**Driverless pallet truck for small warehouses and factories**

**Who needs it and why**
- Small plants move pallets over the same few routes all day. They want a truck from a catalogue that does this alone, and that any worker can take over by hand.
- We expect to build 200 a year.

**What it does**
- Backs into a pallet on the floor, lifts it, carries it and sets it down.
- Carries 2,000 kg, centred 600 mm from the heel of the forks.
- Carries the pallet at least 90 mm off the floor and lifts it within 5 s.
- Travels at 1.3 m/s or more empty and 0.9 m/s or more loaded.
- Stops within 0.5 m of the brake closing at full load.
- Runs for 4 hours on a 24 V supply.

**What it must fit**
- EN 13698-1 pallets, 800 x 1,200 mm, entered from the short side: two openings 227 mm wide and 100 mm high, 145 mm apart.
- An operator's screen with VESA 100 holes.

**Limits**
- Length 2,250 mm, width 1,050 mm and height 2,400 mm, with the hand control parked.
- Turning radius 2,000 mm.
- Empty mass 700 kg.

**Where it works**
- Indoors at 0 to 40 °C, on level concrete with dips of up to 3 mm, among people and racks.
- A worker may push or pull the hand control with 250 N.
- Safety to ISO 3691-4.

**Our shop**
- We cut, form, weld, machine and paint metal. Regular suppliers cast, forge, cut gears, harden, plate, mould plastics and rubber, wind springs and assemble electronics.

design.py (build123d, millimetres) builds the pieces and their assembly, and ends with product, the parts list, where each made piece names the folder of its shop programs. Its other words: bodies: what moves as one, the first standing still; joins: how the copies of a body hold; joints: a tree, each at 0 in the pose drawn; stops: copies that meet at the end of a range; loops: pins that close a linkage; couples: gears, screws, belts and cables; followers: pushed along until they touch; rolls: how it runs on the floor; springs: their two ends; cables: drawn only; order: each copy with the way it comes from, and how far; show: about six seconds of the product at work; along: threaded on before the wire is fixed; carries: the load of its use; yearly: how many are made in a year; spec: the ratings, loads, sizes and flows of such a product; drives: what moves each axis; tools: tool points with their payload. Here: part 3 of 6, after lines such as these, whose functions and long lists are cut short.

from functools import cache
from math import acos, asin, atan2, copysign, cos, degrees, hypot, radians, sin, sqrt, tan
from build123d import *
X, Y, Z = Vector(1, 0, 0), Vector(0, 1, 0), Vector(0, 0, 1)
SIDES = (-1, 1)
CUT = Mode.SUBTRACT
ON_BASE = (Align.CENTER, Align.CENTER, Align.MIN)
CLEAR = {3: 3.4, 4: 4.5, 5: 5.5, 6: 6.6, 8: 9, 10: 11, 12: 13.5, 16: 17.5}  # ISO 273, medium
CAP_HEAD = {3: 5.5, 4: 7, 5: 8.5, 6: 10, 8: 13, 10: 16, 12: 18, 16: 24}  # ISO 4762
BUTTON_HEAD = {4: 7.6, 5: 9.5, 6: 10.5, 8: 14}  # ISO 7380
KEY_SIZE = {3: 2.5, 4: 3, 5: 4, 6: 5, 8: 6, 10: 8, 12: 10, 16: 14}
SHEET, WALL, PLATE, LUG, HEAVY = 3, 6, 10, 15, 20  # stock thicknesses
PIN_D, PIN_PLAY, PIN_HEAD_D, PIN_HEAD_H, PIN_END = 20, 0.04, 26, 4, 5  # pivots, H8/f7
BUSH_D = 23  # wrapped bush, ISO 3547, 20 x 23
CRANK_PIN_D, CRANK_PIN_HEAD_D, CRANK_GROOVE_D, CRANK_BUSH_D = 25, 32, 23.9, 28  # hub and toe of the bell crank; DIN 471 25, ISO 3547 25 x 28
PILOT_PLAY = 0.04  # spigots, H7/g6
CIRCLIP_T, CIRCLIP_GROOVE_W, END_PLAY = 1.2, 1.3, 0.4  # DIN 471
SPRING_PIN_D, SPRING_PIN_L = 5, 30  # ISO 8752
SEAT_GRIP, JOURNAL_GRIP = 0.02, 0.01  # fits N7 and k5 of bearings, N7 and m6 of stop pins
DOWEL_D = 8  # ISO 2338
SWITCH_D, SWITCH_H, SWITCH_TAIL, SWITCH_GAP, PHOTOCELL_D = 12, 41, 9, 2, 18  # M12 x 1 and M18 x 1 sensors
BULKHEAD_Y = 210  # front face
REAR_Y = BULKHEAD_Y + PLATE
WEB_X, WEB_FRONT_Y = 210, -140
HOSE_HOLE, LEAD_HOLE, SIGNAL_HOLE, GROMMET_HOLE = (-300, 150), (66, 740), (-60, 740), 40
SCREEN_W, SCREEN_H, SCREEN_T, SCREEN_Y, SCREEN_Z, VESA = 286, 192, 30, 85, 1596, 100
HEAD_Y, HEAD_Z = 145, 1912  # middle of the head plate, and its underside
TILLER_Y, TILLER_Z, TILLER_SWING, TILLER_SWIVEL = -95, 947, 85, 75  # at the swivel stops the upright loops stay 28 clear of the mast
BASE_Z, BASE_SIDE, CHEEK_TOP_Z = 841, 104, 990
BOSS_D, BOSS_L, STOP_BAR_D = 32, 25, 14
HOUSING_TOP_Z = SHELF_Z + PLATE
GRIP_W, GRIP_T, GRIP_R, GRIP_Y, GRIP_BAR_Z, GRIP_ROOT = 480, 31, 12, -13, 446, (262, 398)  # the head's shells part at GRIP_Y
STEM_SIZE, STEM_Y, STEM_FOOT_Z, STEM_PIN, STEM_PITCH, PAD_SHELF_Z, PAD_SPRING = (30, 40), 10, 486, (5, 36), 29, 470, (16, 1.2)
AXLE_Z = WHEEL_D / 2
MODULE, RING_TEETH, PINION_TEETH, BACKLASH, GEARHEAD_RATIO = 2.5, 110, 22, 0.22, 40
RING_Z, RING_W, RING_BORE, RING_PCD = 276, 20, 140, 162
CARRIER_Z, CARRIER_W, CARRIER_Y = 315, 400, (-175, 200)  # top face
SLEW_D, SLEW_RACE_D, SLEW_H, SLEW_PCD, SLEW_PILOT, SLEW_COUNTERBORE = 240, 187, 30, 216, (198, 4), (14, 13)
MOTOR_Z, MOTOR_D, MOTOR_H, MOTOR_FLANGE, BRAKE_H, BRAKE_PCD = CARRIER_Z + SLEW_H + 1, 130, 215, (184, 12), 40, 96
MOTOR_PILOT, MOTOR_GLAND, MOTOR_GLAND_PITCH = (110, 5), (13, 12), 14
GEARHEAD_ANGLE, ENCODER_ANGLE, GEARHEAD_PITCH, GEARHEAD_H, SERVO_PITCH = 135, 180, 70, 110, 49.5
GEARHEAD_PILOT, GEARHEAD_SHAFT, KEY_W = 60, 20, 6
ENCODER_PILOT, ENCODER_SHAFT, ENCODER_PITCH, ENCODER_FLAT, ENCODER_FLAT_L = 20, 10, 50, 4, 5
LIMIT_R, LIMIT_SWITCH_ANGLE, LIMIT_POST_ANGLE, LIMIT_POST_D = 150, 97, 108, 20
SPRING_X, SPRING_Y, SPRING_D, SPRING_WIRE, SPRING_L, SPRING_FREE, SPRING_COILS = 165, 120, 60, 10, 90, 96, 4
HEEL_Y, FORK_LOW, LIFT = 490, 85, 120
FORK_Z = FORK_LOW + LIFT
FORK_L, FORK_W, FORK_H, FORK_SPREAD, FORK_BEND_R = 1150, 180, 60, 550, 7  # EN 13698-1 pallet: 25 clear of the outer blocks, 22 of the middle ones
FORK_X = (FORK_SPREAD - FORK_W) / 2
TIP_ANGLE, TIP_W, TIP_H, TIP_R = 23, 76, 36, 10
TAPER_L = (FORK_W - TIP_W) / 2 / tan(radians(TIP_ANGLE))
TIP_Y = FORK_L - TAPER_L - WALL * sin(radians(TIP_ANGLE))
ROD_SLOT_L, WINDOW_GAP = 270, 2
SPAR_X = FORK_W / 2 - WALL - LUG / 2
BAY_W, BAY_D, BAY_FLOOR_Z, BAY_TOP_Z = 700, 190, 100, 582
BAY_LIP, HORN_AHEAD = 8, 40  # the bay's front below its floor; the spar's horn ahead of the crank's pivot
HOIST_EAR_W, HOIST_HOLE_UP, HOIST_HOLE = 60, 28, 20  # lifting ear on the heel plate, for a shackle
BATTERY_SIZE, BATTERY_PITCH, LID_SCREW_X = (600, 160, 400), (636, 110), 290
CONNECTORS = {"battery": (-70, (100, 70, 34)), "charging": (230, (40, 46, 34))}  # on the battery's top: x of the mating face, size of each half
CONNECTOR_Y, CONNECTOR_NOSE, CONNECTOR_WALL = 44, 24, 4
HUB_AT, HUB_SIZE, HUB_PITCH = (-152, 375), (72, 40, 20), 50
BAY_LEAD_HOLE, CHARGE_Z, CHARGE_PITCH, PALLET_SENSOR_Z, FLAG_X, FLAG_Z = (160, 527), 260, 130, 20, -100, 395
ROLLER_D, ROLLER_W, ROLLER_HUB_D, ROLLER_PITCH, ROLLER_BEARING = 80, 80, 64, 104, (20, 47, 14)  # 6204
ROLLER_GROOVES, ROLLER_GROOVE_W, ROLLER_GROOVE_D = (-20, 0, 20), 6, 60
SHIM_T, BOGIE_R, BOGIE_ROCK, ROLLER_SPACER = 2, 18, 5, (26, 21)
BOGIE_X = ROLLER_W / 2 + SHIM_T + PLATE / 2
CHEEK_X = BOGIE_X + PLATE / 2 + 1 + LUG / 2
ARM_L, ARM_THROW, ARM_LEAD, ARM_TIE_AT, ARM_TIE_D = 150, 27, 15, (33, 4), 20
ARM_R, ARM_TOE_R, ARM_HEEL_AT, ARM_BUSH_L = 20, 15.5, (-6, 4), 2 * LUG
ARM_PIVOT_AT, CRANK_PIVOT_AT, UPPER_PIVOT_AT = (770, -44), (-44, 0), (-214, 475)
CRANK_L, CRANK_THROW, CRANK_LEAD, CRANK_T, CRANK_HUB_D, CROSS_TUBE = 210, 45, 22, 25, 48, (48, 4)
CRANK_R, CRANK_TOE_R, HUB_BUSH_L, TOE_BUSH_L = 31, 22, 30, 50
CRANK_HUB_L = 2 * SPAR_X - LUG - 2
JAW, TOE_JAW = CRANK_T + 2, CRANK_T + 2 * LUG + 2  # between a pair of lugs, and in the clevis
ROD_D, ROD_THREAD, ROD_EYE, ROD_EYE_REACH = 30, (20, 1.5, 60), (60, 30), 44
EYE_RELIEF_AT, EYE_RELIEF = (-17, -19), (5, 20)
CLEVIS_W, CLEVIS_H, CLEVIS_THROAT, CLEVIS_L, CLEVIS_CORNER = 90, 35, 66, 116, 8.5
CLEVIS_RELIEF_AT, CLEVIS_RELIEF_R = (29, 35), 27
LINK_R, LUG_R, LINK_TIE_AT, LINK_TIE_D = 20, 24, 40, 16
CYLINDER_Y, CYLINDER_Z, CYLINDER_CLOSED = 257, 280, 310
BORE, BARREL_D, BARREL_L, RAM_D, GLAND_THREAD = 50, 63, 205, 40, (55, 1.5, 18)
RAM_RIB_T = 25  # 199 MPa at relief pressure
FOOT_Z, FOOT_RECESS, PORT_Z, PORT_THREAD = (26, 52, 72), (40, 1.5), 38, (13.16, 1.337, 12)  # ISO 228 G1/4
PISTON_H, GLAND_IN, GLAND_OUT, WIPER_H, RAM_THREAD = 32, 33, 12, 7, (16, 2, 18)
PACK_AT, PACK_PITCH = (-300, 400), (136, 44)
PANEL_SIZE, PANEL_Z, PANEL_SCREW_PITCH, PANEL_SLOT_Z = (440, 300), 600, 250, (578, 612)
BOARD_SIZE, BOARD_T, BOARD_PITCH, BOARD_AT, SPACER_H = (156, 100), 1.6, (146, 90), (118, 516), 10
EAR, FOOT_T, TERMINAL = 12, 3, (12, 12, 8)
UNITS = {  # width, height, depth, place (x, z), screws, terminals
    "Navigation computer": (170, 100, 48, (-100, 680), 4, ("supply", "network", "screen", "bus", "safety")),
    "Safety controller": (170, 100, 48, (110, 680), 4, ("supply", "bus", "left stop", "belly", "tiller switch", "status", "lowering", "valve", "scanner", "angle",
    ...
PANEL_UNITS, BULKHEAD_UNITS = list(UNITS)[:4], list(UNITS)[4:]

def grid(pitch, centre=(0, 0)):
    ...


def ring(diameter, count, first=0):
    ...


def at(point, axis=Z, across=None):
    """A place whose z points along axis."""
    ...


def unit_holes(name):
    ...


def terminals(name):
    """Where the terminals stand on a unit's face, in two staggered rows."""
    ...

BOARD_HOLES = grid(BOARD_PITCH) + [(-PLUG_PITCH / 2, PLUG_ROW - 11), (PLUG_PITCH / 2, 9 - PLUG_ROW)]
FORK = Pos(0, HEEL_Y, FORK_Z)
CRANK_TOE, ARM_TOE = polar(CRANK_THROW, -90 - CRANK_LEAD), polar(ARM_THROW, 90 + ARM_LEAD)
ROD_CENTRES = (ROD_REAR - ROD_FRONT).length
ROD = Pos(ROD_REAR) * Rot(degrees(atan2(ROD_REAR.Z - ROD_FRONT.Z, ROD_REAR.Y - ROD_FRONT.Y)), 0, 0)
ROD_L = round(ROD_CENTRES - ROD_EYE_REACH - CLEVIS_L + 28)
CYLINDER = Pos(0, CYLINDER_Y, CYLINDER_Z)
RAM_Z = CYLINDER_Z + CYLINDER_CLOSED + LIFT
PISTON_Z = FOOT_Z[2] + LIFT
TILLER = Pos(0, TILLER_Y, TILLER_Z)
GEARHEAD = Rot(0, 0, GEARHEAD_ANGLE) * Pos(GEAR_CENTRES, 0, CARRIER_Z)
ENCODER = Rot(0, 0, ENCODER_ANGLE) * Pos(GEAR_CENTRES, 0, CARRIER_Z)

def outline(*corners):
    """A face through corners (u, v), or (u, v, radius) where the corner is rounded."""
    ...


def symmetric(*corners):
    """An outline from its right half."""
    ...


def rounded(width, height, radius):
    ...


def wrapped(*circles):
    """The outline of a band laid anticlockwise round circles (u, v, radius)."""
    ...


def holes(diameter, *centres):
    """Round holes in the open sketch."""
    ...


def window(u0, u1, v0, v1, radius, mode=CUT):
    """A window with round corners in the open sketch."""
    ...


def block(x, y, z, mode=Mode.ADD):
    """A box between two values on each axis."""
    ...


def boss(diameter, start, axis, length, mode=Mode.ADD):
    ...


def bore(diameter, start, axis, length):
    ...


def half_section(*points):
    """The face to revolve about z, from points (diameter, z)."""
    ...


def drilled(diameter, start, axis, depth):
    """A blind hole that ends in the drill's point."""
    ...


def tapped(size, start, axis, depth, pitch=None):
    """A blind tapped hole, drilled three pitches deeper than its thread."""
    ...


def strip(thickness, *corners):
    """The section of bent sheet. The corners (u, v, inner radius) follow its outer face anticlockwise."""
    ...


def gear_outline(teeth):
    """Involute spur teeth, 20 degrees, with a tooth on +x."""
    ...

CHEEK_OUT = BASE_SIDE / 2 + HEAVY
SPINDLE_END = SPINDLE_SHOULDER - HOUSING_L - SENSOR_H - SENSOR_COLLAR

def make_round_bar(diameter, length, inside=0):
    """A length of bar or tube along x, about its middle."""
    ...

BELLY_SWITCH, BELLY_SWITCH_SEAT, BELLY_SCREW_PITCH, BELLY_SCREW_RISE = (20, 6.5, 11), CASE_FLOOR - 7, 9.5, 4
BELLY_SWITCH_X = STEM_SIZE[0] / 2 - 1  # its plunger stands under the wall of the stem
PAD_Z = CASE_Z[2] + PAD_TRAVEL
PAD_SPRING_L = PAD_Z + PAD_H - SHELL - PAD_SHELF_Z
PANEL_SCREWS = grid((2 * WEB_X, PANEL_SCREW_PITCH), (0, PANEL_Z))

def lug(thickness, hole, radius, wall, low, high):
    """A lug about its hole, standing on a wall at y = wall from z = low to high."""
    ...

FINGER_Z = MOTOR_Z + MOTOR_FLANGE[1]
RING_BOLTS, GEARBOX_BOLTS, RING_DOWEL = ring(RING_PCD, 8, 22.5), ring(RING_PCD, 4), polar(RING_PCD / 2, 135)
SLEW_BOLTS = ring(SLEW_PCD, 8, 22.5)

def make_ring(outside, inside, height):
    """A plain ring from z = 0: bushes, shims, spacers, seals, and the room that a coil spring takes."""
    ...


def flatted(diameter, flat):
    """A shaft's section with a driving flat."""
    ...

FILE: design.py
@cache
def make_ring_gear():
    with BuildPart() as gear:
        extrude(gear_outline(RING_TEETH), RING_W, dir=Z)
        revolve(half_section((0, 0), (RING_BORE + 1, 0), (RING_BORE, 0.5), (RING_BORE, RING_W - 0.5), (RING_BORE + 1, RING_W), (0, RING_W)), Axis.Z, mode=CUT)
        with Locations(*RING_BOLTS):
            Hole(CLEAR[10] / 2)
        with Locations(*GEARBOX_BOLTS):
            Hole(CLEAR[8] / 2)
        with Locations(RING_DOWEL):
            Hole(DOWEL_D / 2 + 0.05)
    return gear.part


@cache
def make_slewing_outer_ring():
    inside, pilot, sunk = SLEW_RACE_D + 0.06, SLEW_PILOT[0] - PILOT_PLAY, -SLEW_PILOT[1]
    with BuildPart() as race:
        revolve(half_section((inside, sunk), (pilot - 1, sunk), (pilot, sunk + 0.5), (pilot, 0), (SLEW_D, 0), (SLEW_D, SLEW_H), (inside, SLEW_H), (inside, 21), (inside + 12, 15), (inside, 9)), Axis.Z)
        with Locations(*SLEW_BOLTS):
            Hole(CLEAR[8] / 2)
    return race.part


@cache
def make_slewing_inner_ring():
    low, high = RING_Z + RING_W - CARRIER_Z, MOTOR_Z - CARRIER_Z
    with BuildPart() as race:
        revolve(half_section((RING_BORE, low), (SLEW_RACE_D, low), (SLEW_RACE_D, 9), (SLEW_RACE_D + 12, 15), (SLEW_RACE_D, 21), (SLEW_RACE_D, high), (RING_BORE, high)), Axis.Z)
        with Locations(*RING_BOLTS):
            Hole(CLEAR[10] / 2)
        with Locations(*[(x, y, high) for x, y in GEARBOX_BOLTS]):
            CounterBoreHole(CLEAR[8] / 2, SLEW_COUNTERBORE[0] / 2, SLEW_COUNTERBORE[1])
    return race.part


MOTOR_BOX_TOP = MOTOR_H - 10
MOTOR_GLANDS = [(MOTOR_D / 2 + 14, k * MOTOR_GLAND_PITCH, MOTOR_BOX_TOP) for k in (-1, 0, 1)]


@cache
def make_traction_motor():
    """Frame and stator, with a spigot for the gearbox and the terminal box on +x."""
    (flange, thick), pilot, sunk = MOTOR_FLANGE, MOTOR_PILOT[0] - PILOT_PLAY, -MOTOR_PILOT[1]
    with BuildPart() as motor:
        revolve(half_section((20.06, 0), (flange, 0), (flange, thick), (MOTOR_D, thick), (MOTOR_D, MOTOR_H, 4), (20.06, MOTOR_H), (20.06, MOTOR_H - 20), (112, MOTOR_H - 20), (112, 175), (76, 175),
                             (76, 45), (112, 45), (112, 22), (20.06, 22)), Axis.Z)
        revolve(half_section((pilot - 16, 0), (pilot - 16, sunk), (pilot - 1, sunk), (pilot, sunk + 0.5), (pilot, 0)), Axis.Z)
        block((MOTOR_D / 2 - 8, MOTOR_D / 2 + 28), (-22, 22), (MOTOR_H - 55, MOTOR_BOX_TOP))
        for gland in MOTOR_GLANDS:
            boss(MOTOR_GLAND[0], gland, Z, MOTOR_GLAND[1])
        for x, y in RING_BOLTS:
            bore(CLEAR[10], (x, y, 0), Z, thick)
        for x, y in ring(BRAKE_PCD, 3, 60):
            bore(5, (x, y, MOTOR_H), -Z, 13)
    return motor.part


@cache
def make_traction_rotor():
    with BuildPart() as rotor:
        revolve(half_section((0, 0), (20, 0), (20, 22.1), (28, 22.1), (28, 45), (75, 45), (75, 175), (28, 175), (28, MOTOR_H - 20.1), (20, MOTOR_H - 20.1), (20, MOTOR_H), (0, MOTOR_H)), Axis.Z)
        extrude(flatted(20, 8), -40)
        extrude(Pos(0, 0, MOTOR_H) * flatted(20, 8), 16)
    return rotor.part


@cache
def make_brake():
    with BuildPart() as brake:
        revolve(half_section((84, 0), (112, 0), (112, BRAKE_H, 3), (0, BRAKE_H), (0, 20), (30, 20), (30, 12.3), (84, 12.3)), Axis.Z)
        with Locations(*ring(BRAKE_PCD, 3, 60)):
            Hole(CLEAR[5] / 2)
    return brake.part


@cache
def make_brake_disc():
    with BuildPart() as disc:
        with BuildSketch(Plane.XY.offset(0.3)):
            Circle(41)
            add(flatted(20.04, 8.02), mode=CUT)
        extrude(amount=11.7)
    return disc.part


@cache
def make_steering_finger():
    """Trips the limit switches at 92 degrees, just past the controller's range, and meets the posts at 100."""
    bolts = RING_BOLTS[0], RING_BOLTS[-1]
    with BuildPart() as finger:
        with BuildSketch():
            add(outline((MOTOR_D / 2 - 4, -46, 5), (95, -46, 10), (LIMIT_R - 25, -12, 10), (LIMIT_R + 12, -12, 3), (LIMIT_R + 12, 12, 3), (LIMIT_R - 25, 12, 10), (95, 46, 10), (MOTOR_D / 2 - 4, 46, 5)))
            holes(MOTOR_D + 3, (0, 0))
            holes(CLEAR[10], *bolts)
        extrude(amount=WALL)
    return finger.part


@cache
def make_gearhead():
    """z = 0 is its mounting face."""
    with BuildPart() as gearhead:
        with BuildSketch():
            RectangleRounded(80, 80 + 4, 4)
            holes(CLEAR[6], *grid((GEARHEAD_PITCH, GEARHEAD_PITCH)))
        extrude(amount=PLATE)
        revolve(half_section((0, -4), (GEARHEAD_PILOT - PILOT_PLAY, -4), (GEARHEAD_PILOT - PILOT_PLAY, PLATE), (78, PLATE), (78, 82), (0, 82)), Axis.Z)
        extrude(Pos(0, 0, 82) * rounded(60, 60, 4), GEARHEAD_H - 82)
        revolve(half_section((0, -4), (25.06, -4), (25.06, 30), (62, 30), (62, 70), (26.06, 70), (26.06, GEARHEAD_H), (0, GEARHEAD_H)), Axis.Z, mode=CUT)
        for x, y in grid((SERVO_PITCH, SERVO_PITCH)):
            bore(5, (x, y, GEARHEAD_H), -Z, 12)
    return gearhead.part


PINION_Z, PINION_W = RING_Z - CARRIER_Z - 1, RING_W + 2
KEY_SEAT = GEARHEAD_SHAFT / 2 - 3.5


@cache
def make_gearhead_output():
    with BuildPart() as shaft:
        top = PINION_Z + PINION_W
        revolve(half_section((0, PINION_Z + 0.5), (GEARHEAD_SHAFT - 1, PINION_Z + 0.5), (GEARHEAD_SHAFT - 0.02, PINION_Z + 1), (GEARHEAD_SHAFT - 0.02, top), (25, top), (25, 30.1), (60, 30.1), (60, 50), (0, 50)), Axis.Z)
        block((KEY_SEAT, GEARHEAD_SHAFT), (-KEY_W / 2, KEY_W / 2), (PINION_Z + 2, top - 2), CUT)
        bore(6, (0, 0, PINION_Z), Z, 17)
    return shaft.part


@cache
def make_gearhead_input():
    with BuildPart() as shaft:
        revolve(half_section((0, 50.2), (40, 50.2), (40, 69.9), (26, 69.9), (26, GEARHEAD_H - 2), (0, GEARHEAD_H - 2)), Axis.Z)
        extrude(Pos(0, 0, GEARHEAD_H - 30) * flatted(14.04, 5.52), 30, mode=CUT)
    return shaft.part


@cache
def make_key():
    with BuildPart() as key:
        block((0, KEY_W), (-KEY_W / 2, KEY_W / 2), (2, PINION_W - 2))
    return key.part


PINION_KEYWAY = KEY_SEAT + KEY_W + 0.3


@cache
def make_steering_pinion():
    with BuildPart() as pinion:
        extrude(gear_outline(PINION_TEETH), PINION_W, dir=Z)
        Hole(GEARHEAD_SHAFT / 2)
        block((0, PINION_KEYWAY), (-KEY_W / 2, KEY_W / 2), (0, PINION_W), CUT)
    return pinion.part


SERVO_H = 125


@cache
def make_steering_motor():
    with BuildPart() as motor:
        with BuildSketch():
            RectangleRounded(60, 60, 3)
            holes(CLEAR[5], *grid((SERVO_PITCH, SERVO_PITCH)))
        extrude(amount=8)
        with BuildSketch(Plane.XY.offset(8)):
            Rectangle(60, 60)
            holes(13, *grid((SERVO_PITCH + 3, SERVO_PITCH + 3)))
            RegularPolygon(35, 4, major_radius=False, mode=Mode.INTERSECT)
        extrude(amount=SERVO_H - 8)
        block((-42, -30), (-10, 10), (SERVO_H - 45, SERVO_H - 5))
        revolve(half_section((0, 0), (14.06, 0), (14.06, 16), (33, 16), (33, 86), (14.06, 86), (14.06, 101), (0, 101)), Axis.Z, mode=CUT)
    return motor.part


@cache
def make_steering_rotor():
    with BuildPart() as rotor:
        revolve(half_section((0, 0), (14, 0), (14, 16.1), (32, 16.1), (32, 85.9), (14, 85.9), (14, 100), (0, 100)), Axis.Z)
        extrude(flatted(14, 5.5), -28)
    return rotor.part


@cache
def make_steering_encoder():
    with BuildPart() as encoder:
        with BuildSketch():
            SlotCenterToCenter(ENCODER_PITCH, 12, rotation=90)
            holes(CLEAR[4], *ring(ENCODER_PITCH, 2, 90))
        extrude(amount=FOOT_T)
        revolve(half_section((0, -8), (ENCODER_PILOT - PILOT_PLAY, -8), (ENCODER_PILOT - PILOT_PLAY, 0), (38, 0), (38, 44, 2), (0, 44)), Axis.Z)
        revolve(half_section((0, -8), (ENCODER_SHAFT + 0.06, -8), (ENCODER_SHAFT + 0.06, 20), (30, 20), (30, 24), (0, 24)), Axis.Z, mode=CUT)
    return encoder.part


ENCODER_GEAR_Z, ENCODER_GEAR_W, ENCODER_HUB = RING_Z - CARRIER_Z + 4, 12, (26, 10)


@cache
def make_encoder_shaft():
    """The set screw sits in a sunk flat, which both drives the gear and carries it."""
    end, screw = ENCODER_GEAR_Z - ENCODER_HUB[1], ENCODER_GEAR_Z - ENCODER_HUB[1] / 2
    with BuildPart() as shaft:
        revolve(half_section((0, end), (ENCODER_SHAFT - 0.02, end), (ENCODER_SHAFT - 0.02, 20.1), (28, 20.1), (28, 23.9), (0, 23.9)), Axis.Z)
        block((ENCODER_FLAT, ENCODER_SHAFT), (-ENCODER_SHAFT, ENCODER_SHAFT), (screw - ENCODER_FLAT_L / 2, screw + ENCODER_FLAT_L / 2), CUT)
    return shaft.part


@cache
def make_encoder_gear():
    hub, length = ENCODER_HUB
    with BuildPart() as gear:
        extrude(gear_outline(PINION_TEETH), ENCODER_GEAR_W, dir=Z)
        boss(hub, (0, 0, 0), -Z, length)
        Hole(ENCODER_SHAFT / 2)
        bore(4, (0, 0, -length / 2), X, hub)
    return gear.part


@cache
def make_proximity_switch(reach=SWITCH_H, tail=SWITCH_TAIL):
    """M12 x 1, set to its gap by its thread; z = 0 is the face that its lock nut seats on."""
    with BuildPart() as switch:
        boss(SWITCH_D, (0, 0, -tail), Z, reach + tail)
        with BuildSketch():
            RegularPolygon(17 / 2, 6, major_radius=False, rotation=30)
        extrude(amount=4)
    return switch.part


# ---- Fork frame ----
def fork_side(top, end):
    """The end that fork and spar share."""
    return (end, top), (end, -TIP_H), (end - 60, -FORK_H)


TIP_ROOT = FORK_W / 2 - WALL - FORK_BEND_R
ROLLER_WINDOW = [ARM_PIVOT_AT[0] + ARM_L + k * ((ROLLER_PITCH + ROLLER_D) / 2 + 4) for k in SIDES]


DRIFT_D, DRIFT_HOLES = 6, [(side * SPAR_X, ARM_PIVOT_AT[0], 0) for side in SIDES]


def fork_pressing():
    """Its top is open over rollers, arm toes and the end of the rod, which all stay below its face."""
    half, deep, tongue, pivot = FORK_W / 2, 2 * FORK_H, TIP_ROOT - 2, ARM_PIVOT_AT[0]
    rod, eye, arm, bogie = (width / 2 + WINDOW_GAP for width in (ROD_D, ROD_EYE_L + 4, ARM_W, BOGIE_W))
    with BuildPart() as fork:
        extrude(Plane.XZ.offset(PLATE) * strip(WALL, (half, -deep), (half, 0, FORK_BEND_R), (-half, 0, FORK_BEND_R), (-half, -deep)), TIP_Y + PLATE, dir=Y)
        extrude(Plane.YZ * outline((-PLATE, 0), *fork_side(0, TIP_Y), (-PLATE, -FORK_H)), FORK_W, both=True, mode=Mode.INTERSECT)
        extrude(symmetric((tongue, TIP_Y), (tongue, FORK_L - (tongue - TIP_W / 2) / tan(radians(TIP_ANGLE))), (TIP_W / 2, FORK_L, TIP_R + WALL)), WALL, dir=-Z)
        extrude(symmetric((rod, pivot - ROD_SLOT_L, 12), (rod, pivot - 56, 6), (eye, pivot - 56, 6), (arm, pivot - 30, 6), (arm, ROLLER_WINDOW[0], 6), (bogie, ROLLER_WINDOW[0] + 16, 6), (bogie, ROLLER_WINDOW[1], 8)),
                WALL, dir=-Z, mode=CUT)
        bore(PIN_D, (-half, *ARM_PIVOT_AT), X, FORK_W)
    return fork.part


@cache
def make_fork_channel():
    """A drift through one of the two small holes drives the arm pin's lock out."""
    with BuildPart() as fork:
        add(fork_pressing())
        for hole in DRIFT_HOLES:
            bore(DRIFT_D, hole, -Z, WALL + 2)
    return fork.part


@cache
def make_fork_nose():
    with BuildPart() as nose:
        extrude(strip(WALL, (FORK_W / 2, -TAPER_L), (TIP_W / 2, 0, TIP_R), (-TIP_W / 2, 0, TIP_R), (-FORK_W / 2, -TAPER_L)), (TIP_H - WALL) / 2, both=True)
        bore(PHOTOCELL_D, (0, 0, 0), -Y, WALL)
    return nose.part


@cache
def make_fork_spar():
    """Stiffens a flange of the fork; it carries the roller arm, and its horn the crank and the bay, from wall to wall."""
    top, front, (crank_y, crank_z) = -WALL - FORK_BEND_R, PLATE - BAY_D, CRANK_PIVOT_AT
    with BuildPart() as spar:
        with BuildSketch(Plane.YZ):
            add(outline((front, BAY_FLOOR_Z - BAY_LIP), (front, BAY_FLOOR_Z), (-PLATE, BAY_FLOOR_Z), (-PLATE, top), *fork_side(top, TIP_Y + 1),
                        (crank_y + 14, -FORK_H, 30), (crank_y - HORN_AHEAD, crank_z - 14, 30), (crank_y - HORN_AHEAD, 55, 40)))
            holes(PIN_D, ARM_PIVOT_AT)
            holes(CRANK_PIN_D, CRANK_PIVOT_AT)
        extrude(amount=LUG / 2, both=True)
        bore(SPRING_PIN_D, (0, ARM_PIVOT_AT[0], top), -Z, 2 * FORK_H)
    return spar.part


@cache
def make_heel_plate():
    with BuildPart() as heel:
        with BuildSketch(Plane.XZ):
            add(symmetric((BAY_W / 2, 0, 5), (BAY_W / 2, BAY_TOP_Z, 5)))
            window(-HOIST_EAR_W / 2, HOIST_EAR_W / 2, BAY_TOP_Z - HOIST_EAR_W / 2, BAY_TOP_Z + 2 * HOIST_HOLE_UP, 25, Mode.ADD)  # lifting ear
            holes(HOIST_HOLE, (0, BAY_TOP_Z + HOIST_HOLE_UP))
            holes(PHOTOCELL_D, (0, PALLET_SENSOR_Z))
        extrude(amount=PLATE)
        for side in SIDES:
            tapped(5, (side * LID_SCREW_X, -PLATE / 2, BAY_TOP_Z), -Z, 11)
    return heel.part


HUB_SCREWS = [(HUB_AT[0] + side * HUB_PITCH / 2, HUB_AT[1]) for side in SIDES]
HUB_SOCKETS = [((k - 1.5) * HUB_SIZE[0] / 4, -HUB_SIZE[1] / 2 - 10, HUB_SIZE[2] / 2) for k in range(4)]


@cache
def make_sensor_hub():
    with BuildPart() as hub:
        with BuildSketch():
            RectangleRounded(*HUB_SIZE[:2], 5)
            holes(CLEAR[4], *ring(HUB_PITCH, 2))
        extrude(amount=HUB_SIZE[2])
        for socket in HUB_SOCKETS:
            boss(12, socket, Y, 12)
    return hub.part


@cache
def make_bay_front():
    with BuildPart() as front:
        with BuildSketch(Plane.XZ):
            add(symmetric((BAY_W / 2, BAY_FLOOR_Z - BAY_LIP, 5), (BAY_W / 2, BAY_TOP_Z, 5)))
            holes(GROMMET_HOLE, BAY_LEAD_HOLE)
            holes(4, *HUB_SCREWS)
        extrude(amount=-PLATE)
        for side in SIDES:
            tapped(5, (side * LID_SCREW_X, PLATE / 2, BAY_TOP_Z), -Z, 11)
    return front.part


BAY_INSIDE = (BAY_W - 2 * (8 + WALL), BAY_D - 2 * PLATE)


def bay_side(charging):
    with BuildPart() as side:
        with BuildSketch(Plane.YZ):
            add(outline((PLATE - BAY_D, BAY_TOP_Z), (PLATE - BAY_D, BAY_FLOOR_Z - 20), (CRANK_PIVOT_AT[0] - 50, -40, 20), (-PLATE, -40, 8), (-PLATE, BAY_TOP_Z)))
            holes(CRANK_PIN_HEAD_D + 10, CRANK_PIVOT_AT)  # the crank pin goes in here
            if charging:
                holes(6, *[(-BAY_D / 2, CHARGE_Z + k * CHARGE_PITCH / 2) for k in SIDES])
                holes(36, (-BAY_D / 2, CHARGE_Z))
        extrude(amount=WALL / 2, both=True)
    return side.part


@cache
def make_left_bay_side():
    return bay_side(charging=False)


@cache
def make_right_bay_side():
    return bay_side(charging=True)


@cache
def make_bay_floor():
    with BuildPart() as floor:
        with BuildSketch():
            Rectangle(*BAY_INSIDE)
            holes(8, *grid(BATTERY_PITCH))
        extrude(amount=PLATE)
    return floor.part


@cache
def make_bay_lid():
    with BuildPart() as lid:
        with BuildSketch():
            RectangleRounded(BAY_W - 10, BAY_D + 4, 5)
            holes(CLEAR[5], *grid((2 * LID_SCREW_X, BAY_D - PLATE)))
            window(-HOIST_EAR_W / 2 - 2, HOIST_EAR_W / 2 + 2, BAY_D / 2 - PLATE - 2, BAY_D, 3)  # passes the lifting ear
        extrude(amount=SHEET)
    return lid.part


@cache
def make_ram_rib():
    """Carries the cylinder's thrust into the bay; the origin is the ram's pin."""
    wall, top, low = HEEL_Y - BAY_D - CYLINDER_Y, FORK_Z + BAY_TOP_Z - RAM_Z - 6, FORK_Z + BAY_FLOOR_Z - RAM_Z
    clear = BARREL_D / 2
    with BuildPart() as rib:
        with BuildSketch(Plane.YZ):
            add(outline((wall, top), (wall - 22, top, 10), (-LUG_R, 14, 24), (-LUG_R, -LUG_R, 20), (clear - 8, -LUG_R, 8), (clear, -LUG_R - 16, 40), (clear, low), (wall, low)))
            holes(PIN_D, (0, 0))
        extrude(amount=RAM_RIB_T / 2, both=True)
    return rib.part


@cache
def make_link_lug():
    return lug(PLATE, BUSH_D, LINK_R + 1, -BAY_D - UPPER_PIVOT_AT[0], -45, 45)


@cache
def make_lift_flag():
    reach = HEEL_Y - BAY_D - REAR_Y - SWITCH_H - SWITCH_GAP
    with BuildPart() as flag:
        extrude(Plane.YZ * outline((0, -15), (0, 15), (-reach, 8, 2), (-reach, -8, 2)), PLATE / 2, both=True)
    return flag.part


@cache
def make_photocell():
    """M18 x 1; z = 0 is the face of the wall that it looks through."""
    with BuildPart() as cell:
        revolve(half_section((0, -0.5), (PHOTOCELL_D, -0.5), (PHOTOCELL_D, -42), (12, -42), (12, -50), (0, -50)), Axis.Z)
    return cell.part


@cache
def make_battery():
    length, width, height = BATTERY_SIZE
    with BuildPart() as battery:
        extrude(rounded(length, width, 8), height)
        with BuildSketch():
            RectangleRounded(BATTERY_PITCH[0] + 24, width - 20, 6)
            holes(CLEAR[8], *grid(BATTERY_PITCH))
        extrude(amount=4)
        for face, (long, wide, high) in CONNECTORS.values():  # sockets
            with Locations((face, CONNECTOR_Y, height + high / 2)):
                Box(long, wide, high, align=(Align.MAX, Align.CENTER, Align.CENTER))
                Box(2 * CONNECTOR_NOSE + 2, wide - 2 * CONNECTOR_WALL, high - 2 * CONNECTOR_WALL, mode=CUT)
        for side in SIDES:
            extrude(Plane.XZ * Pos(side * 235, height) * strip(8, (50, 0), (50, 32, 6), (-50, 32, 6), (-50, 0)), 8, both=True)  # handles
    return battery.part


@cache
def make_battery_plug(name):
    """It is pulled off along +x by its grip, once the bay's lid is off; the origin is the middle of its mating face."""
    long, wide, high = CONNECTORS[name][1]
    with BuildPart() as plug:
        Box(long, wide, high - 2, align=(Align.MIN, Align.CENTER, Align.CENTER))
        Box(2 * CONNECTOR_NOSE, wide - 2 * CONNECTOR_WALL, high - 2 * CONNECTOR_WALL)
        block((long / 2 - 4, long / 2 + 4), (-wide / 2, wide / 2), (0, high / 2 + 16))
    return plug.part


@cache
def make_charging_plate():
    with BuildPart() as plate:
        with BuildSketch():
            RectangleRounded(120, CHARGE_PITCH + 24, 8)
            holes(CLEAR[6], *ring(CHARGE_PITCH, 2, 90))
        extrude(amount=12)
    return plate.part


@cache
def make_charging_contact():
    with BuildPart() as contact:
        extrude(Plane.XZ * symmetric((54, 0), (46, 4)), 16, both=True)
    return contact.part


# ---- Lift linkage ----
@cache
def make_bell_crank():
    """The origin is its pivot on the fork frame; the long arm reaches the chassis, the toe pushes the rod."""
    with BuildPart() as crank:
        with BuildSketch(Plane.YZ):
            add(wrapped((-CRANK_L, 0, 22), (*CRANK_TOE, CRANK_TOE_R), (0, 0, CRANK_R), (-CRANK_L / 2, 0, 34)))
            holes(BUSH_D, (-CRANK_L, 0))
            holes(CRANK_BUSH_D, CRANK_TOE)
            holes(CRANK_HUB_D + 0.4, (0, 0))
            holes(CROSS_TUBE[0] + 0.4, (-CRANK_L / 2, 0))
        extrude(amount=CRANK_T / 2, both=True)
    return crank.part


@cache
def make_crank_doubler():
    """One on each face of the bell crank: it widens the toe, and brings the rod's force to the hub near its bushes."""
    with BuildPart() as doubler:
        with BuildSketch(Plane.YZ):
            add(wrapped((*CRANK_TOE, CRANK_TOE_R), (0, 0, CRANK_R)))
            holes(CRANK_BUSH_D, CRANK_TOE)
            holes(CRANK_HUB_D + 0.4, (0, 0))
        extrude(amount=LUG / 2, both=True)
    return doubler.part


@cache
def make_upper_link():
    with BuildPart() as link:
        with BuildSketch(Plane.YZ):
            with Locations((-CRANK_L / 2, 0)):
                SlotCenterToCenter(CRANK_L, 2 * LINK_R)
            holes(PIN_D, (0, 0), (-CRANK_L, 0))
            holes(LINK_TIE_D + 0.3, (-LINK_TIE_AT, 0))
        extrude(amount=PLATE / 2, both=True)
    return link.part


@cache
def make_push_rod():
    size, pitch, length = ROD_THREAD
    neck = ROD_L - length
    with BuildPart() as rod:
        revolve(half_section((0, 0), (ROD_D, 0), (ROD_D, neck - 4), (size - 2.4, neck - 4), (size - 2.4, neck), (size, neck), (size, ROD_L - 1.2), (size - 2.4, ROD_L), (0, ROD_L)), Axis.Z)
    return rod.part


ROD_EYE_L = 2 * (CHEEK_X + LUG / 2 - ARM_BUSH_L) - 2


@cache
def make_rod_eye():
    """Hollowed underneath, where it passes over the arm pin; the origin is its own pin."""
    with BuildPart() as eye:
        with BuildSketch(Plane.YZ):
            with Locations((ROD_EYE[0] / 2 - ROD_EYE_REACH, 0)):
                RectangleRounded(*ROD_EYE, 2)
            holes(PIN_D, (0, 0))
            with Locations(EYE_RELIEF_AT):
                SlotCenterToCenter(*EYE_RELIEF, mode=CUT)
        extrude(amount=ROD_EYE_L / 2, both=True)
        Hole(SPRING_PIN_D / 2)
    return eye.part


@cache
def make_rod_clevis():
    """Screwed on or off to level the forks, and hollowed for the crank's hub; the origin is its pin."""
    half = CLEVIS_H / 2
    with BuildPart() as clevis:
        with BuildSketch(Plane.YZ):
            Circle(half)
            Rectangle(CLEVIS_L, CLEVIS_H, align=(Align.MIN, Align.CENTER))
            holes(CRANK_PIN_D, (0, 0))
            holes(2 * CLEVIS_RELIEF_R, CLEVIS_RELIEF_AT)
        extrude(amount=CLEVIS_W / 2, both=True)
        extrude(symmetric((TOE_JAW / 2, -CLEVIS_H), (TOE_JAW / 2, CLEVIS_THROAT, CLEVIS_CORNER)), CLEVIS_H, both=True, mode=CUT)
        bore(ROD_THREAD[0], (0, CLEVIS_L, 0), -Y, CLEVIS_L - CLEVIS_THROAT + 2)
    return clevis.part

@cache
def make_roller_cheek():
    """A side of the roller arm; the origin is its pivot in the fork."""
    with BuildPart() as cheek:
        with BuildSketch(Plane.YZ):
            add(wrapped((*ARM_HEEL_AT, ARM_R), (ARM_L, 0, BOGIE_R), (*ARM_TOE, ARM_TOE_R)))
            holes(BUSH_D, (0, 0), ARM_TOE)
            holes(PIN_D, (ARM_L, 0))
            holes(ARM_TIE_D + 0.3, ARM_TIE_AT)
        extrude(amount=LUG / 2, both=True)
        bore(SPRING_PIN_D, (0, ARM_L, -ARM_R), Z, 2 * ARM_R)
    return cheek.part


@cache
def make_cheek_doubler():
    """Welded inside the root of a roller cheek, for bushes of twice the length."""
    with BuildPart() as doubler:
        with BuildSketch(Plane.YZ):
            add(wrapped((*ARM_HEEL_AT, ARM_R), (*ARM_TIE_AT, BOGIE_R), (*ARM_TOE, ARM_TOE_R)))
            holes(BUSH_D, (0, 0), ARM_TOE)
            holes(ARM_TIE_D + 0.3, ARM_TIE_AT)
        extrude(amount=LUG / 2, both=True)
    return doubler.part


@cache
def make_bogie_plate():
    with BuildPart() as plate:
        with BuildSketch(Plane.YZ):
            RectangleRounded(ROLLER_PITCH + 2 * BOGIE_R, 2 * BOGIE_R, BOGIE_R - 4)
            holes(BUSH_D, (0, 0))
            holes(PIN_D, *ring(ROLLER_PITCH, 2))
        extrude(amount=PLATE / 2, both=True)
        with Locations(*ring(ROLLER_PITCH, 2, 90)):
            Hole(SPRING_PIN_D / 2)
    return plate.part


TYRE_SEAT = [(d, z + way * ROLLER_GROOVE_W / 2) for z in ROLLER_GROOVES for d, way in ((ROLLER_HUB_D, -1), (ROLLER_GROOVE_D, -1), (ROLLER_GROOVE_D, 1), (ROLLER_HUB_D, 1))]


@cache
def make_roller_hub():
    """Three grooves key the tyre against the scrub of turning."""
    seat, width, half = ROLLER_BEARING[1] - SEAT_GRIP, ROLLER_BEARING[2], ROLLER_W / 2
    side = [(ROLLER_HUB_D, half), (seat + 1, half), (seat, half - 0.5), (seat, half - width), (seat - 6, half - width)]
    with BuildPart() as hub:
        revolve(half_section(*side, *[(d, -z) for d, z in reversed(side)], *TYRE_SEAT), Axis.Z)
    return hub.part


@cache
def make_roller_tyre():
    """Slightly crowned."""
    half = ROLLER_W / 2
    with BuildPart() as tyre:
        revolve(half_section((ROLLER_HUB_D, -half), (ROLLER_D - 5, -half), (ROLLER_D - 1, 2 - half), (ROLLER_D, 0), (ROLLER_D - 1, half - 2), (ROLLER_D - 5, half), (ROLLER_HUB_D, half), *reversed(TYRE_SEAT)), Axis.Z)
    return tyre.part


@cache
def make_headed_pin(grip, diameter=PIN_D - PIN_PLAY, head=(PIN_HEAD_D, PIN_HEAD_H), groove=(PIN_D - 1, CIRCLIP_GROOVE_W)):
    """The origin is under its head, and the shank points to -z."""
    clip = -grip - END_PLAY
    end = clip - groove[1] - PIN_END
    with BuildPart() as pin:
        revolve(half_section((0, head[1]), (head[0] - 1, head[1]), (head[0], head[1] - 0.5), (head[0], 0), (diameter, 0), (diameter, clip), (groove[0], clip), (groove[0], clip - groove[1]),
                             (diameter, clip - groove[1]), (diameter, end + 1), (diameter - 2, end), (0, end)), Axis.Z)
    return pin.part


@cache
def make_plain_pin(length, locks, diameter=PIN_D - PIN_PLAY):
    """About its middle, with a spring pin's hole at each z of locks."""
    half = length / 2
    with BuildPart() as pin:
        revolve(half_section((0, -half), (diameter - 1.6, -half), (diameter, 0.8 - half), (diameter, half - 0.8), (diameter - 1.6, half), (0, half)), Axis.Z)
        for z in locks:
            bore(SPRING_PIN_D, (-diameter, 0, z), X, 2 * diameter)
    return pin.part


# ---- Lift cylinder and power pack ----
PORT_FLAT = BARREL_D / 2 - 3


@cache
def make_cylinder_foot():
    """The recess lets the oil under the piston when this rests on the foot; the origin is its pin."""
    (shoulder, seat, top), (recess, sunk) = FOOT_Z, FOOT_RECESS
    with BuildPart() as foot:
        revolve(half_section((0, -22), (46, -22), (48, -21), (48, shoulder), (BARREL_D, shoulder), (BARREL_D, seat), (BORE - 0.1, seat), (BORE - 0.1, top - 1), (BORE - 2.1, top), (recess, top), (recess, top - sunk), (0, top - sunk)), Axis.Z)
        for side in SIDES:
            block((side * CRANK_T / 2, side * BARREL_D), (-BARREL_D, BARREL_D), (-shoulder, shoulder), CUT)
        block((-BARREL_D, -PORT_FLAT), (-BARREL_D, BARREL_D), (0, seat - 2), CUT)
        bore(BUSH_D, (-CRANK_T, 0, 0), X, 2 * CRANK_T)
        drilled(8, (0, 0, top), -Z, top - PORT_Z + 5)
        tapped(PORT_THREAD[0], (-PORT_FLAT, 0, PORT_Z), X, PORT_THREAD[2] + 2, PORT_THREAD[1])
        drilled(6, (-PORT_FLAT, 0, PORT_Z), X, PORT_FLAT)
    return foot.part


@cache
def make_cylinder_barrel():
    """Honed tube; z = 0 is the end that takes the gland."""
    size, _, length = GLAND_THREAD
    with BuildPart() as barrel:
        revolve(half_section((BORE, -BARREL_L), (BARREL_D, -BARREL_L), (BARREL_D, 0), (size, 0), (size, -length), (size + 0.4, -length), (size + 0.4, -length - 3), (BORE + 2, -length - 3), (BORE, -length - 6)), Axis.Z)
        bore(2, (0, 0, -GLAND_IN - 2.5), X, BARREL_D)  # breather
    return barrel.part


GLAND_RING_Z, PISTON_SEAL, GUIDE_RING = -28.5, (40, 5, 7), (47, 17, 10)  # grooves: diameter, height, width


@cache
def make_cylinder_gland():
    size, _, length = GLAND_THREAD
    groove = [(BORE - 0.1, GLAND_RING_Z + 1.65), (BORE - 4, GLAND_RING_Z + 1.65), (BORE - 4, GLAND_RING_Z - 1.65), (BORE - 0.1, GLAND_RING_Z - 1.65)]
    with BuildPart() as gland:
        revolve(half_section((RAM_D + 0.08, -GLAND_IN), (RAM_D + 0.08, GLAND_OUT - WIPER_H), (BORE, GLAND_OUT - WIPER_H), (BORE, GLAND_OUT), (BARREL_D - 1, GLAND_OUT), (BARREL_D, GLAND_OUT - 0.5), (BARREL_D, 0), (size - 2.4, 0), (size - 2.4, -4),
                             (size, -4), (size, 2.2 - length), (size - 2.4, 1 - length), (BORE - 0.1, 1 - length), *groove, (BORE - 0.1, 0.5 - GLAND_IN), (BORE - 1.1, -GLAND_IN)), Axis.Z)
        for side in SIDES:
            drilled(5, (0, side * BARREL_D / 2, GLAND_OUT / 2), Y * -side, 3)  # hook spanner
    return gland.part


RAM_L = RAM_Z - CYLINDER_Z - PISTON_Z - PISTON_H


@cache
def make_ram():
    """The origin is its pin."""
    size, _, length = RAM_THREAD
    with BuildPart() as ram:
        revolve(half_section((0, 22), (RAM_D - 4, 22), (RAM_D, 18), (RAM_D, 2 - RAM_L), (RAM_D - 2, -RAM_L), (size - 3, -RAM_L), (size - 3, -RAM_L - 4), (size, -RAM_L - 4),
                             (size, 1.5 - RAM_L - length), (size - 3, -RAM_L - length), (0, -RAM_L - length)), Axis.Z)
        for side in SIDES:
            block((side * CRANK_T / 2, side * RAM_D), (-RAM_D, RAM_D), (-FOOT_Z[0], FOOT_Z[0]), CUT)
        bore(BUSH_D, (-CRANK_T, 0, 0), X, 2 * CRANK_T)
    return ram.part


@cache
def make_piston():
    land = BORE - 0.3
    grooves = [point for d, z, width in (PISTON_SEAL, GUIDE_RING) for point in ((land, z), (d, z), (d, z + width), (land, z + width))]
    with BuildPart() as piston:
        revolve(half_section((0, 0), (land - 2, 0), (land, 1), *grooves, (land, PISTON_H - 1), (land - 2, PISTON_H), (0, PISTON_H)), Axis.Z)
        tapped(RAM_THREAD[0], (0, 0, PISTON_H), -Z, RAM_THREAD[2] + 1)
        for x, y in ring(32, 2):
            drilled(5, (x, y, 0), Z, 5)  # pin spanner
    return piston.part


@cache
def make_guide_ring():
    diameter, _, width = GUIDE_RING
    with BuildPart() as guide:
        add(make_ring(BORE - 0.06, diameter, width - 0.2))
        block((0, BORE), (-1, 1), (0, width), CUT)
    return guide.part


@cache
def make_hose_fitting():
    """ISO 228 G1/4 stud with the hose's crimp sleeve; z = 0 is its sealing face."""
    with BuildPart() as fitting:
        revolve(half_section((0, -PORT_THREAD[2]), (PORT_THREAD[0], -PORT_THREAD[2]), (PORT_THREAD[0], 0), (17, 0), (17, 40), (0, 40)), Axis.Z)
        with BuildSketch():
            RegularPolygon(19 / 2, 6, major_radius=False)
        extrude(amount=14)
        Hole(6 / 2)
    return fitting.part


PACK_AXIS_Y, PACK_BLOCK, PACK_MOTOR_L = -62, (110, 70), 170
PACK_FACE = PACK_AXIS_Y - PACK_BLOCK[0] / 2
PACK_PORT, PACK_SOLENOID, PACK_CONTACTOR = (30, PACK_FACE, -12), (-28, PACK_FACE - 46, 8), (0, PACK_AXIS_Y - 72, 185)


@cache
def make_power_pack():
    """Motor and gear pump with relief, check and lowering valves; the origin is the middle of its mounting face."""
    side, height = PACK_BLOCK
    with BuildPart() as valves:
        block((-side / 2, side / 2), (PACK_AXIS_Y - side / 2, 0), (-height / 2, height / 2))
        with BuildSketch(Plane.XZ):
            RectangleRounded(PACK_PITCH[0] + 18, height, 6)
            holes(CLEAR[8], *grid(PACK_PITCH))
        extrude(amount=PLATE)
        revolve(Pos(0, PACK_AXIS_Y, height / 2) * half_section((0, 0), (108, 0), (108, PACK_MOTOR_L, 10), (0, PACK_MOTOR_L)), Axis((0, PACK_AXIS_Y, 0), Z))
        boss(44, PACK_CONTACTOR, -Z, 60)
        boss(34, PACK_SOLENOID, Y, 46)
        boss(18, (4, PACK_FACE, 20), -Y, 22)  # relief valve
        bore(PORT_THREAD[0], PACK_PORT, Y, PORT_THREAD[2] + 2)
        boss(102, (0, PACK_AXIS_Y, -height / 2), -Z, 12)  # the tank's seat
        boss(52, (0, PACK_AXIS_Y, -height / 2), -Z, 60)  # pump
        boss(12, (0, PACK_AXIS_Y, -height / 2), -Z, 160)  # suction pipe
    return valves.part


@cache
def make_pack_tank():
    with BuildPart() as tank:
        revolve(half_section((0, 0), (108, 0), (108, -175, 18), (0, -175)), Axis.Z)
        revolve(half_section((0, 0), (102, 0), (102, -172, 15), (0, -172)), Axis.Z, mode=CUT)
        boss(28, (-20, -48, -30), -Y, 22)  # filler and breather
    return tank.part


# ---- Electrics ----
@cache
def make_electronics_plate():
    with BuildPart() as plate:
        with BuildSketch(Plane.XZ):
            with Locations((0, PANEL_Z)):
                RectangleRounded(*PANEL_SIZE, 6)
            holes(CLEAR[5], *PANEL_SCREWS)
            holes(4, *[hole for name in PANEL_UNITS for hole in unit_holes(name)])
            holes(3, *[(BOARD_AT[0] + x, BOARD_AT[1] + z) for x, z in BOARD_HOLES])
            for side in SIDES:
                window(side * 20, side * 185, *PANEL_SLOT_Z, 12)  # cable ways
        extrude(amount=WALL)
    return plate.part


@cache
def make_unit(name, fins=0):
    """A cased unit on its foot plate, with its plugs or terminals on the front; z = 0 is its mounting face."""
    width, height, depth, centre, *_ = UNITS[name]
    with BuildPart() as unit:
        with BuildSketch():
            RectangleRounded(width, height + 2 * EAR, 4)
            holes(CLEAR[4], *[(x - centre[0], z - centre[1]) for x, z in unit_holes(name)])
        extrude(amount=FOOT_T)
        extrude(rounded(width, height, 4), depth)
        with Locations(*[(x, y, depth) for x, y in terminals(name).values()]):
            Box(*TERMINAL, align=ON_BASE)
        if fins:
            with Locations((0, 44, depth)):
                with GridLocations((width - 20) / (fins - 1), 0, fins, 1):
                    Box(5, height, 16, mode=CUT)
    return unit.part


@cache
def make_io_board():
    with BuildPart() as board:
        with BuildSketch():
            Rectangle(*BOARD_SIZE)
            holes(3.2, *BOARD_HOLES)
        extrude(amount=BOARD_T)
    return board.part


@cache
def make_grommet(hole, inside, wall, lip):
    rim = hole + 2 * lip
    with BuildPart() as grommet:
        revolve(half_section((inside, -lip), (rim, -lip), (rim, 0), (hole, 0), (hole, wall), (rim, wall), (rim, wall + lip), (inside, wall + lip)), Axis.Z)
    return grommet.part


@cache
def make_cable_entry(leads):
    """A split insert that grips each lead in a hole of its own."""
    with BuildPart() as entry:
        add(make_grommet(GROMMET_HOLE, 0, PLATE, 2))
        for diameter, x, y in leads:
            bore(diameter + 0.1, (x, y, -PLATE), Z, 3 * PLATE)
    return entry.part


# ---- Standard parts ----
@cache
def make_screw(standard, size, length):
    """The origin is under the head, and the shank points to -z."""
    if standard == "ISO4762":
        head, height, key = CAP_HEAD[size], size, KEY_SIZE[size]
        crown = [(head, 0), (head, 0.9 * size), (head - 0.2 * size, height)]
    elif standard == "ISO7380":
        head, height, key = BUTTON_HEAD[size], 0.55 * size, KEY_SIZE[size] - size / 6
        crown = [(head, 0), (head, 0.1 * size), (0.8 * head, 0.38 * size), (0.48 * head, height)]
    else:
        head, height, key = 1.9 * size, 0.8 * size, 0.6 * size
        crown = [(head, 0), (head, 0.5 * size), (0.65 * head, height)]
    point = [(0.2 * size, -length), (size, 0.8 * size - length)] if standard == "TAPPING" else [(size - 1, -length), (size, 0.5 - length)]
    with BuildPart() as screw:
        revolve(half_section((0, -length), *point, (size, 0), *crown, (0, height)), Axis.Z)
        with BuildSketch(Plane.XY.offset(height)):
            RegularPolygon(key / 2, 6, major_radius=False)
        extrude(amount=-0.55 * height, mode=CUT)
    return screw.part


@cache
def make_pin(diameter, length):
    """A dowel or plunger from z = 0."""
    with BuildPart() as pin:
        Cylinder(diameter / 2, length, align=ON_BASE)
        chamfer(pin.edges().filter_by(GeomType.CIRCLE), diameter / 10)
    return pin.part


@cache
def make_set_screw(size, length):
    with BuildPart() as screw:
        revolve(half_section((0, 0), (size, 0), (size, 0.5 - length), (size - 1, -length), (0, -length)), Axis.Z)
        with BuildSketch():
            RegularPolygon(size / 4, 6, major_radius=False)
        extrude(amount=-size / 2, mode=CUT)
    return screw.part


@cache
def make_hexagon(across, height, thread):
    """A nut from z = 0."""
    with BuildPart() as nut:
        with BuildSketch():
            RegularPolygon(across / 2, 6, major_radius=False)
            holes(thread, (0, 0))
        extrude(amount=height)
    return nut.part


@cache
def make_hex_spacer(size, across, height, stud):
    with BuildPart() as spacer:
        with BuildSketch():
            RegularPolygon(across / 2, 6, major_radius=False)
        extrude(amount=height)
        boss(size, (0, 0, 0), -Z, stud)
        bore(size, (0, 0, height), -Z, 2.2 * size)
    return spacer.part


@cache
def make_circlip(groove, thickness=CIRCLIP_T):
    """DIN 471."""
    with BuildPart() as clip:
        with BuildSketch():
            Circle(groove / 2 + 2)
            holes(groove, (0, 0))
            Rectangle(2, groove, align=(Align.CENTER, Align.MIN), mode=CUT)
        extrude(amount=thickness)
    return clip.part


@cache
def make_e_clip():
    """DIN 6799, 6."""
    with BuildPart() as clip:
        with BuildSketch():
            Circle(6)
            holes(6, (0, 0))
            Rectangle(6, 5.3, align=(Align.MIN, Align.CENTER), mode=CUT)
        extrude(amount=0.7)
    return clip.part


@cache
def make_o_ring():
    with BuildPart() as seal:
        Torus(47.5 / 2, 2.5 / 2)
    return seal.part


# ---- Pieces that are plain lengths of bar, tube or sheet, and the pins ----
def make_steering_stop_post():
    with BuildPart() as post:
        Cylinder(LIMIT_POST_D / 2, FINGER_Z + WALL - CARRIER_Z + LUG, align=ON_BASE)
    return post.part


CROSS_TUBE_L = 2 * FORK_X + CRANK_T + 16


def make_cross_tube():
    return make_round_bar(CROSS_TUBE[0], CROSS_TUBE_L, CROSS_TUBE[0] - 2 * CROSS_TUBE[1])


def make_crank_hub():
    return make_round_bar(CRANK_HUB_D, CRANK_HUB_L, CRANK_BUSH_D)


def make_arm_tie():
    return make_round_bar(ARM_TIE_D, 2 * CHEEK_X)


def make_link_tie():
    return make_round_bar(LINK_TIE_D, SHORT_GRIP - 4)


def make_tiller_boss():
    return make_round_bar(BOSS_D, BOSS_L, BUSH_D)


def make_tiller_stop_bar():
    return make_round_bar(STOP_BAR_D, 2 * CHEEK_OUT - 4)


def make_roller_spacer():
    return make_ring(*ROLLER_SPACER, ROLLER_W - 2 * ROLLER_BEARING[2])


def make_pinion_washer():
    return make_ring(30, CLEAR[6], SHEET)


def make_suspension_spring():
    return make_ring(SPRING_D, SPRING_D - 2 * SPRING_WIRE, SPRING_L)


def make_belly_spring():
    return make_ring(PAD_SPRING[0], PAD_SPRING[0] - 2 * PAD_SPRING[1], PAD_SPRING_L)


def make_link_pin():
    return make_headed_pin(SHORT_GRIP)


def make_clevis_pin():
    return make_headed_pin(MIDDLE_GRIP)


def make_ram_pin():
    return make_headed_pin(RAM_GRIP)


def heavy_pin(grip):
    return make_headed_pin(grip, CRANK_PIN_D - PIN_PLAY, (CRANK_PIN_HEAD_D, PIN_HEAD_H), (CRANK_GROOVE_D, CIRCLIP_GROOVE_W))


def make_crank_pin():
    return heavy_pin(LONG_GRIP)


def make_toe_pin():
    return heavy_pin(CLEVIS_W)


def make_rod_pin():
    return make_plain_pin(ARM_W, LOCKED["Rod pin"])


def make_arm_pin():
    return make_plain_pin(FORK_W, LOCKED["Arm pin"])


def make_bogie_pin():
    return make_plain_pin(ARM_W, LOCKED["Bogie pin"])


def make_roller_axle():
    return make_plain_pin(BOGIE_W, LOCKED["Roller axle"], ROLLER_BEARING[0] - 0.01)


def make_tiller_pin():
    return make_headed_pin(2 * CHEEK_OUT)


# ---- Places of the pieces that come in several copies; the left one is first ----
def both(x, place=Location()):
    return [Pos(side * x, 0, 0) * place for side in SIDES]


def pairs(x, gap, place=Location()):
    """Two copies about each of -x and +x."""
    return [Pos(side * x + k * gap, 0, 0) * place for side in SIDES for k in SIDES]


def outward(x, reach, place=Location()):
    """Along the x axis of a place, reach beyond -x and +x, pointing away from the middle."""
    return [place * at((side * (x + reach), 0, 0), X * side, Z) for side in SIDES]


def seated(x, length, place=Location(), gaps=(0,)):
    """Bushes along the x axis of a place, centred at gaps from -x and +x."""
    return [place * at((side * (x + gap - length / 2), 0, 0), X * side, Z) for side in SIDES for gap in gaps]


def below(places, depth):
    return [place * Pos(0, 0, -depth) for place in places]


def facing_front(x, y, z):
    return at((x, y, z), -Y, X)


def meshed(place, angle):
    """A pinion's place, turned into mesh with the ring gear."""
    return place * Rot(0, 0, 180 + 180 / PINION_TEETH + angle * RING_TEETH / PINION_TEETH)


PANEL_Y = WEB_FRONT_Y - WALL
UNIT_AT = {name: facing_front(x, PANEL_Y if name in PANEL_UNITS else BULKHEAD_Y, z) for name, (*_, (x, z), _, _) in UNITS.items()}
HUB = FORK * facing_front(HUB_AT[0], -BAY_D, HUB_AT[1])
BOARD = facing_front(BOARD_AT[0], PANEL_Y - SPACER_H, BOARD_AT[1])
PACK = Pos(PACK_AT[0], BULKHEAD_Y, PACK_AT[1])
AXLE = at((0, 0, AXLE_Z), X, Z)
PINION, ENCODER_GEAR = meshed(GEARHEAD, GEARHEAD_ANGLE), meshed(ENCODER, ENCODER_ANGLE)
SERVO = GEARHEAD * Pos(0, 0, GEARHEAD_H)
HOUSING, SPINDLE = Pos(0, TILLER_Y, HOUSING_TOP_Z), Pos(0, TILLER_Y, BASE_Z)
SENSOR_HUB = SPINDLE * Pos(0, 0, SPINDLE_END)
SCREEN = facing_front(0, SCREEN_Y, SCREEN_Z)
BAY = FORK * Pos(0, -BAY_D / 2, 0)
BATTERY_PLUGS = {name: BAY * Pos(face, CONNECTOR_Y, BAY_FLOOR_Z + PLATE + BATTERY_SIZE[2] + size[2] / 2) for name, (face, size) in CONNECTORS.items()}
CHARGER = BAY * at((BAY_INSIDE[0] / 2 + WALL, 0, CHARGE_Z), X, Y)
PALLET_CELL = FORK * at((0, 0, PALLET_SENSOR_Z), Y)
BARREL = CYLINDER * Pos(0, 0, FOOT_Z[1] + BARREL_L)
PISTON, RAM = CYLINDER * Pos(0, 0, PISTON_Z), Pos(0, CYLINDER_Y, RAM_Z)
CLEVIS = ROD * Pos(0, -ROD_CENTRES, 0)
FRONT_SHELL, REAR_SHELL = (TILLER * at((0, GRIP_Y, 0), Y * side, X * -side) for side in SIDES)
PAD, BELLY_SPRING = (TILLER * Pos(0, GRIP_Y + STEM_Y, z) for z in (PAD_Z, PAD_SHELF_Z))
CHIN = at((0, HEAD_Y, HEAD_Z), -Z, -X)
BELLY_SWITCH_AT = TILLER * Pos(BELLY_SWITCH_X, GRIP_Y + BELLY_SWITCH_SEAT, PAD_SHELF_Z + 0.5)
PLUNGER = BELLY_SWITCH_AT * Pos(0, -BELLY_SWITCH[1] / 2, 6)
LUG_X, LINK_X = (JAW + LUG) / 2, PLATE + 1
RAM_RIB_X, RAM_GRIP = (JAW + RAM_RIB_T) / 2, JAW + 2 * RAM_RIB_T
SHORT_GRIP, MIDDLE_GRIP, LONG_GRIP = 2 * LINK_X + PLATE, JAW + 2 * LUG, 2 * SPAR_X + LUG
ARM_W, BOGIE_W = 2 * CHEEK_X + LUG, 2 * BOGIE_X + PLATE
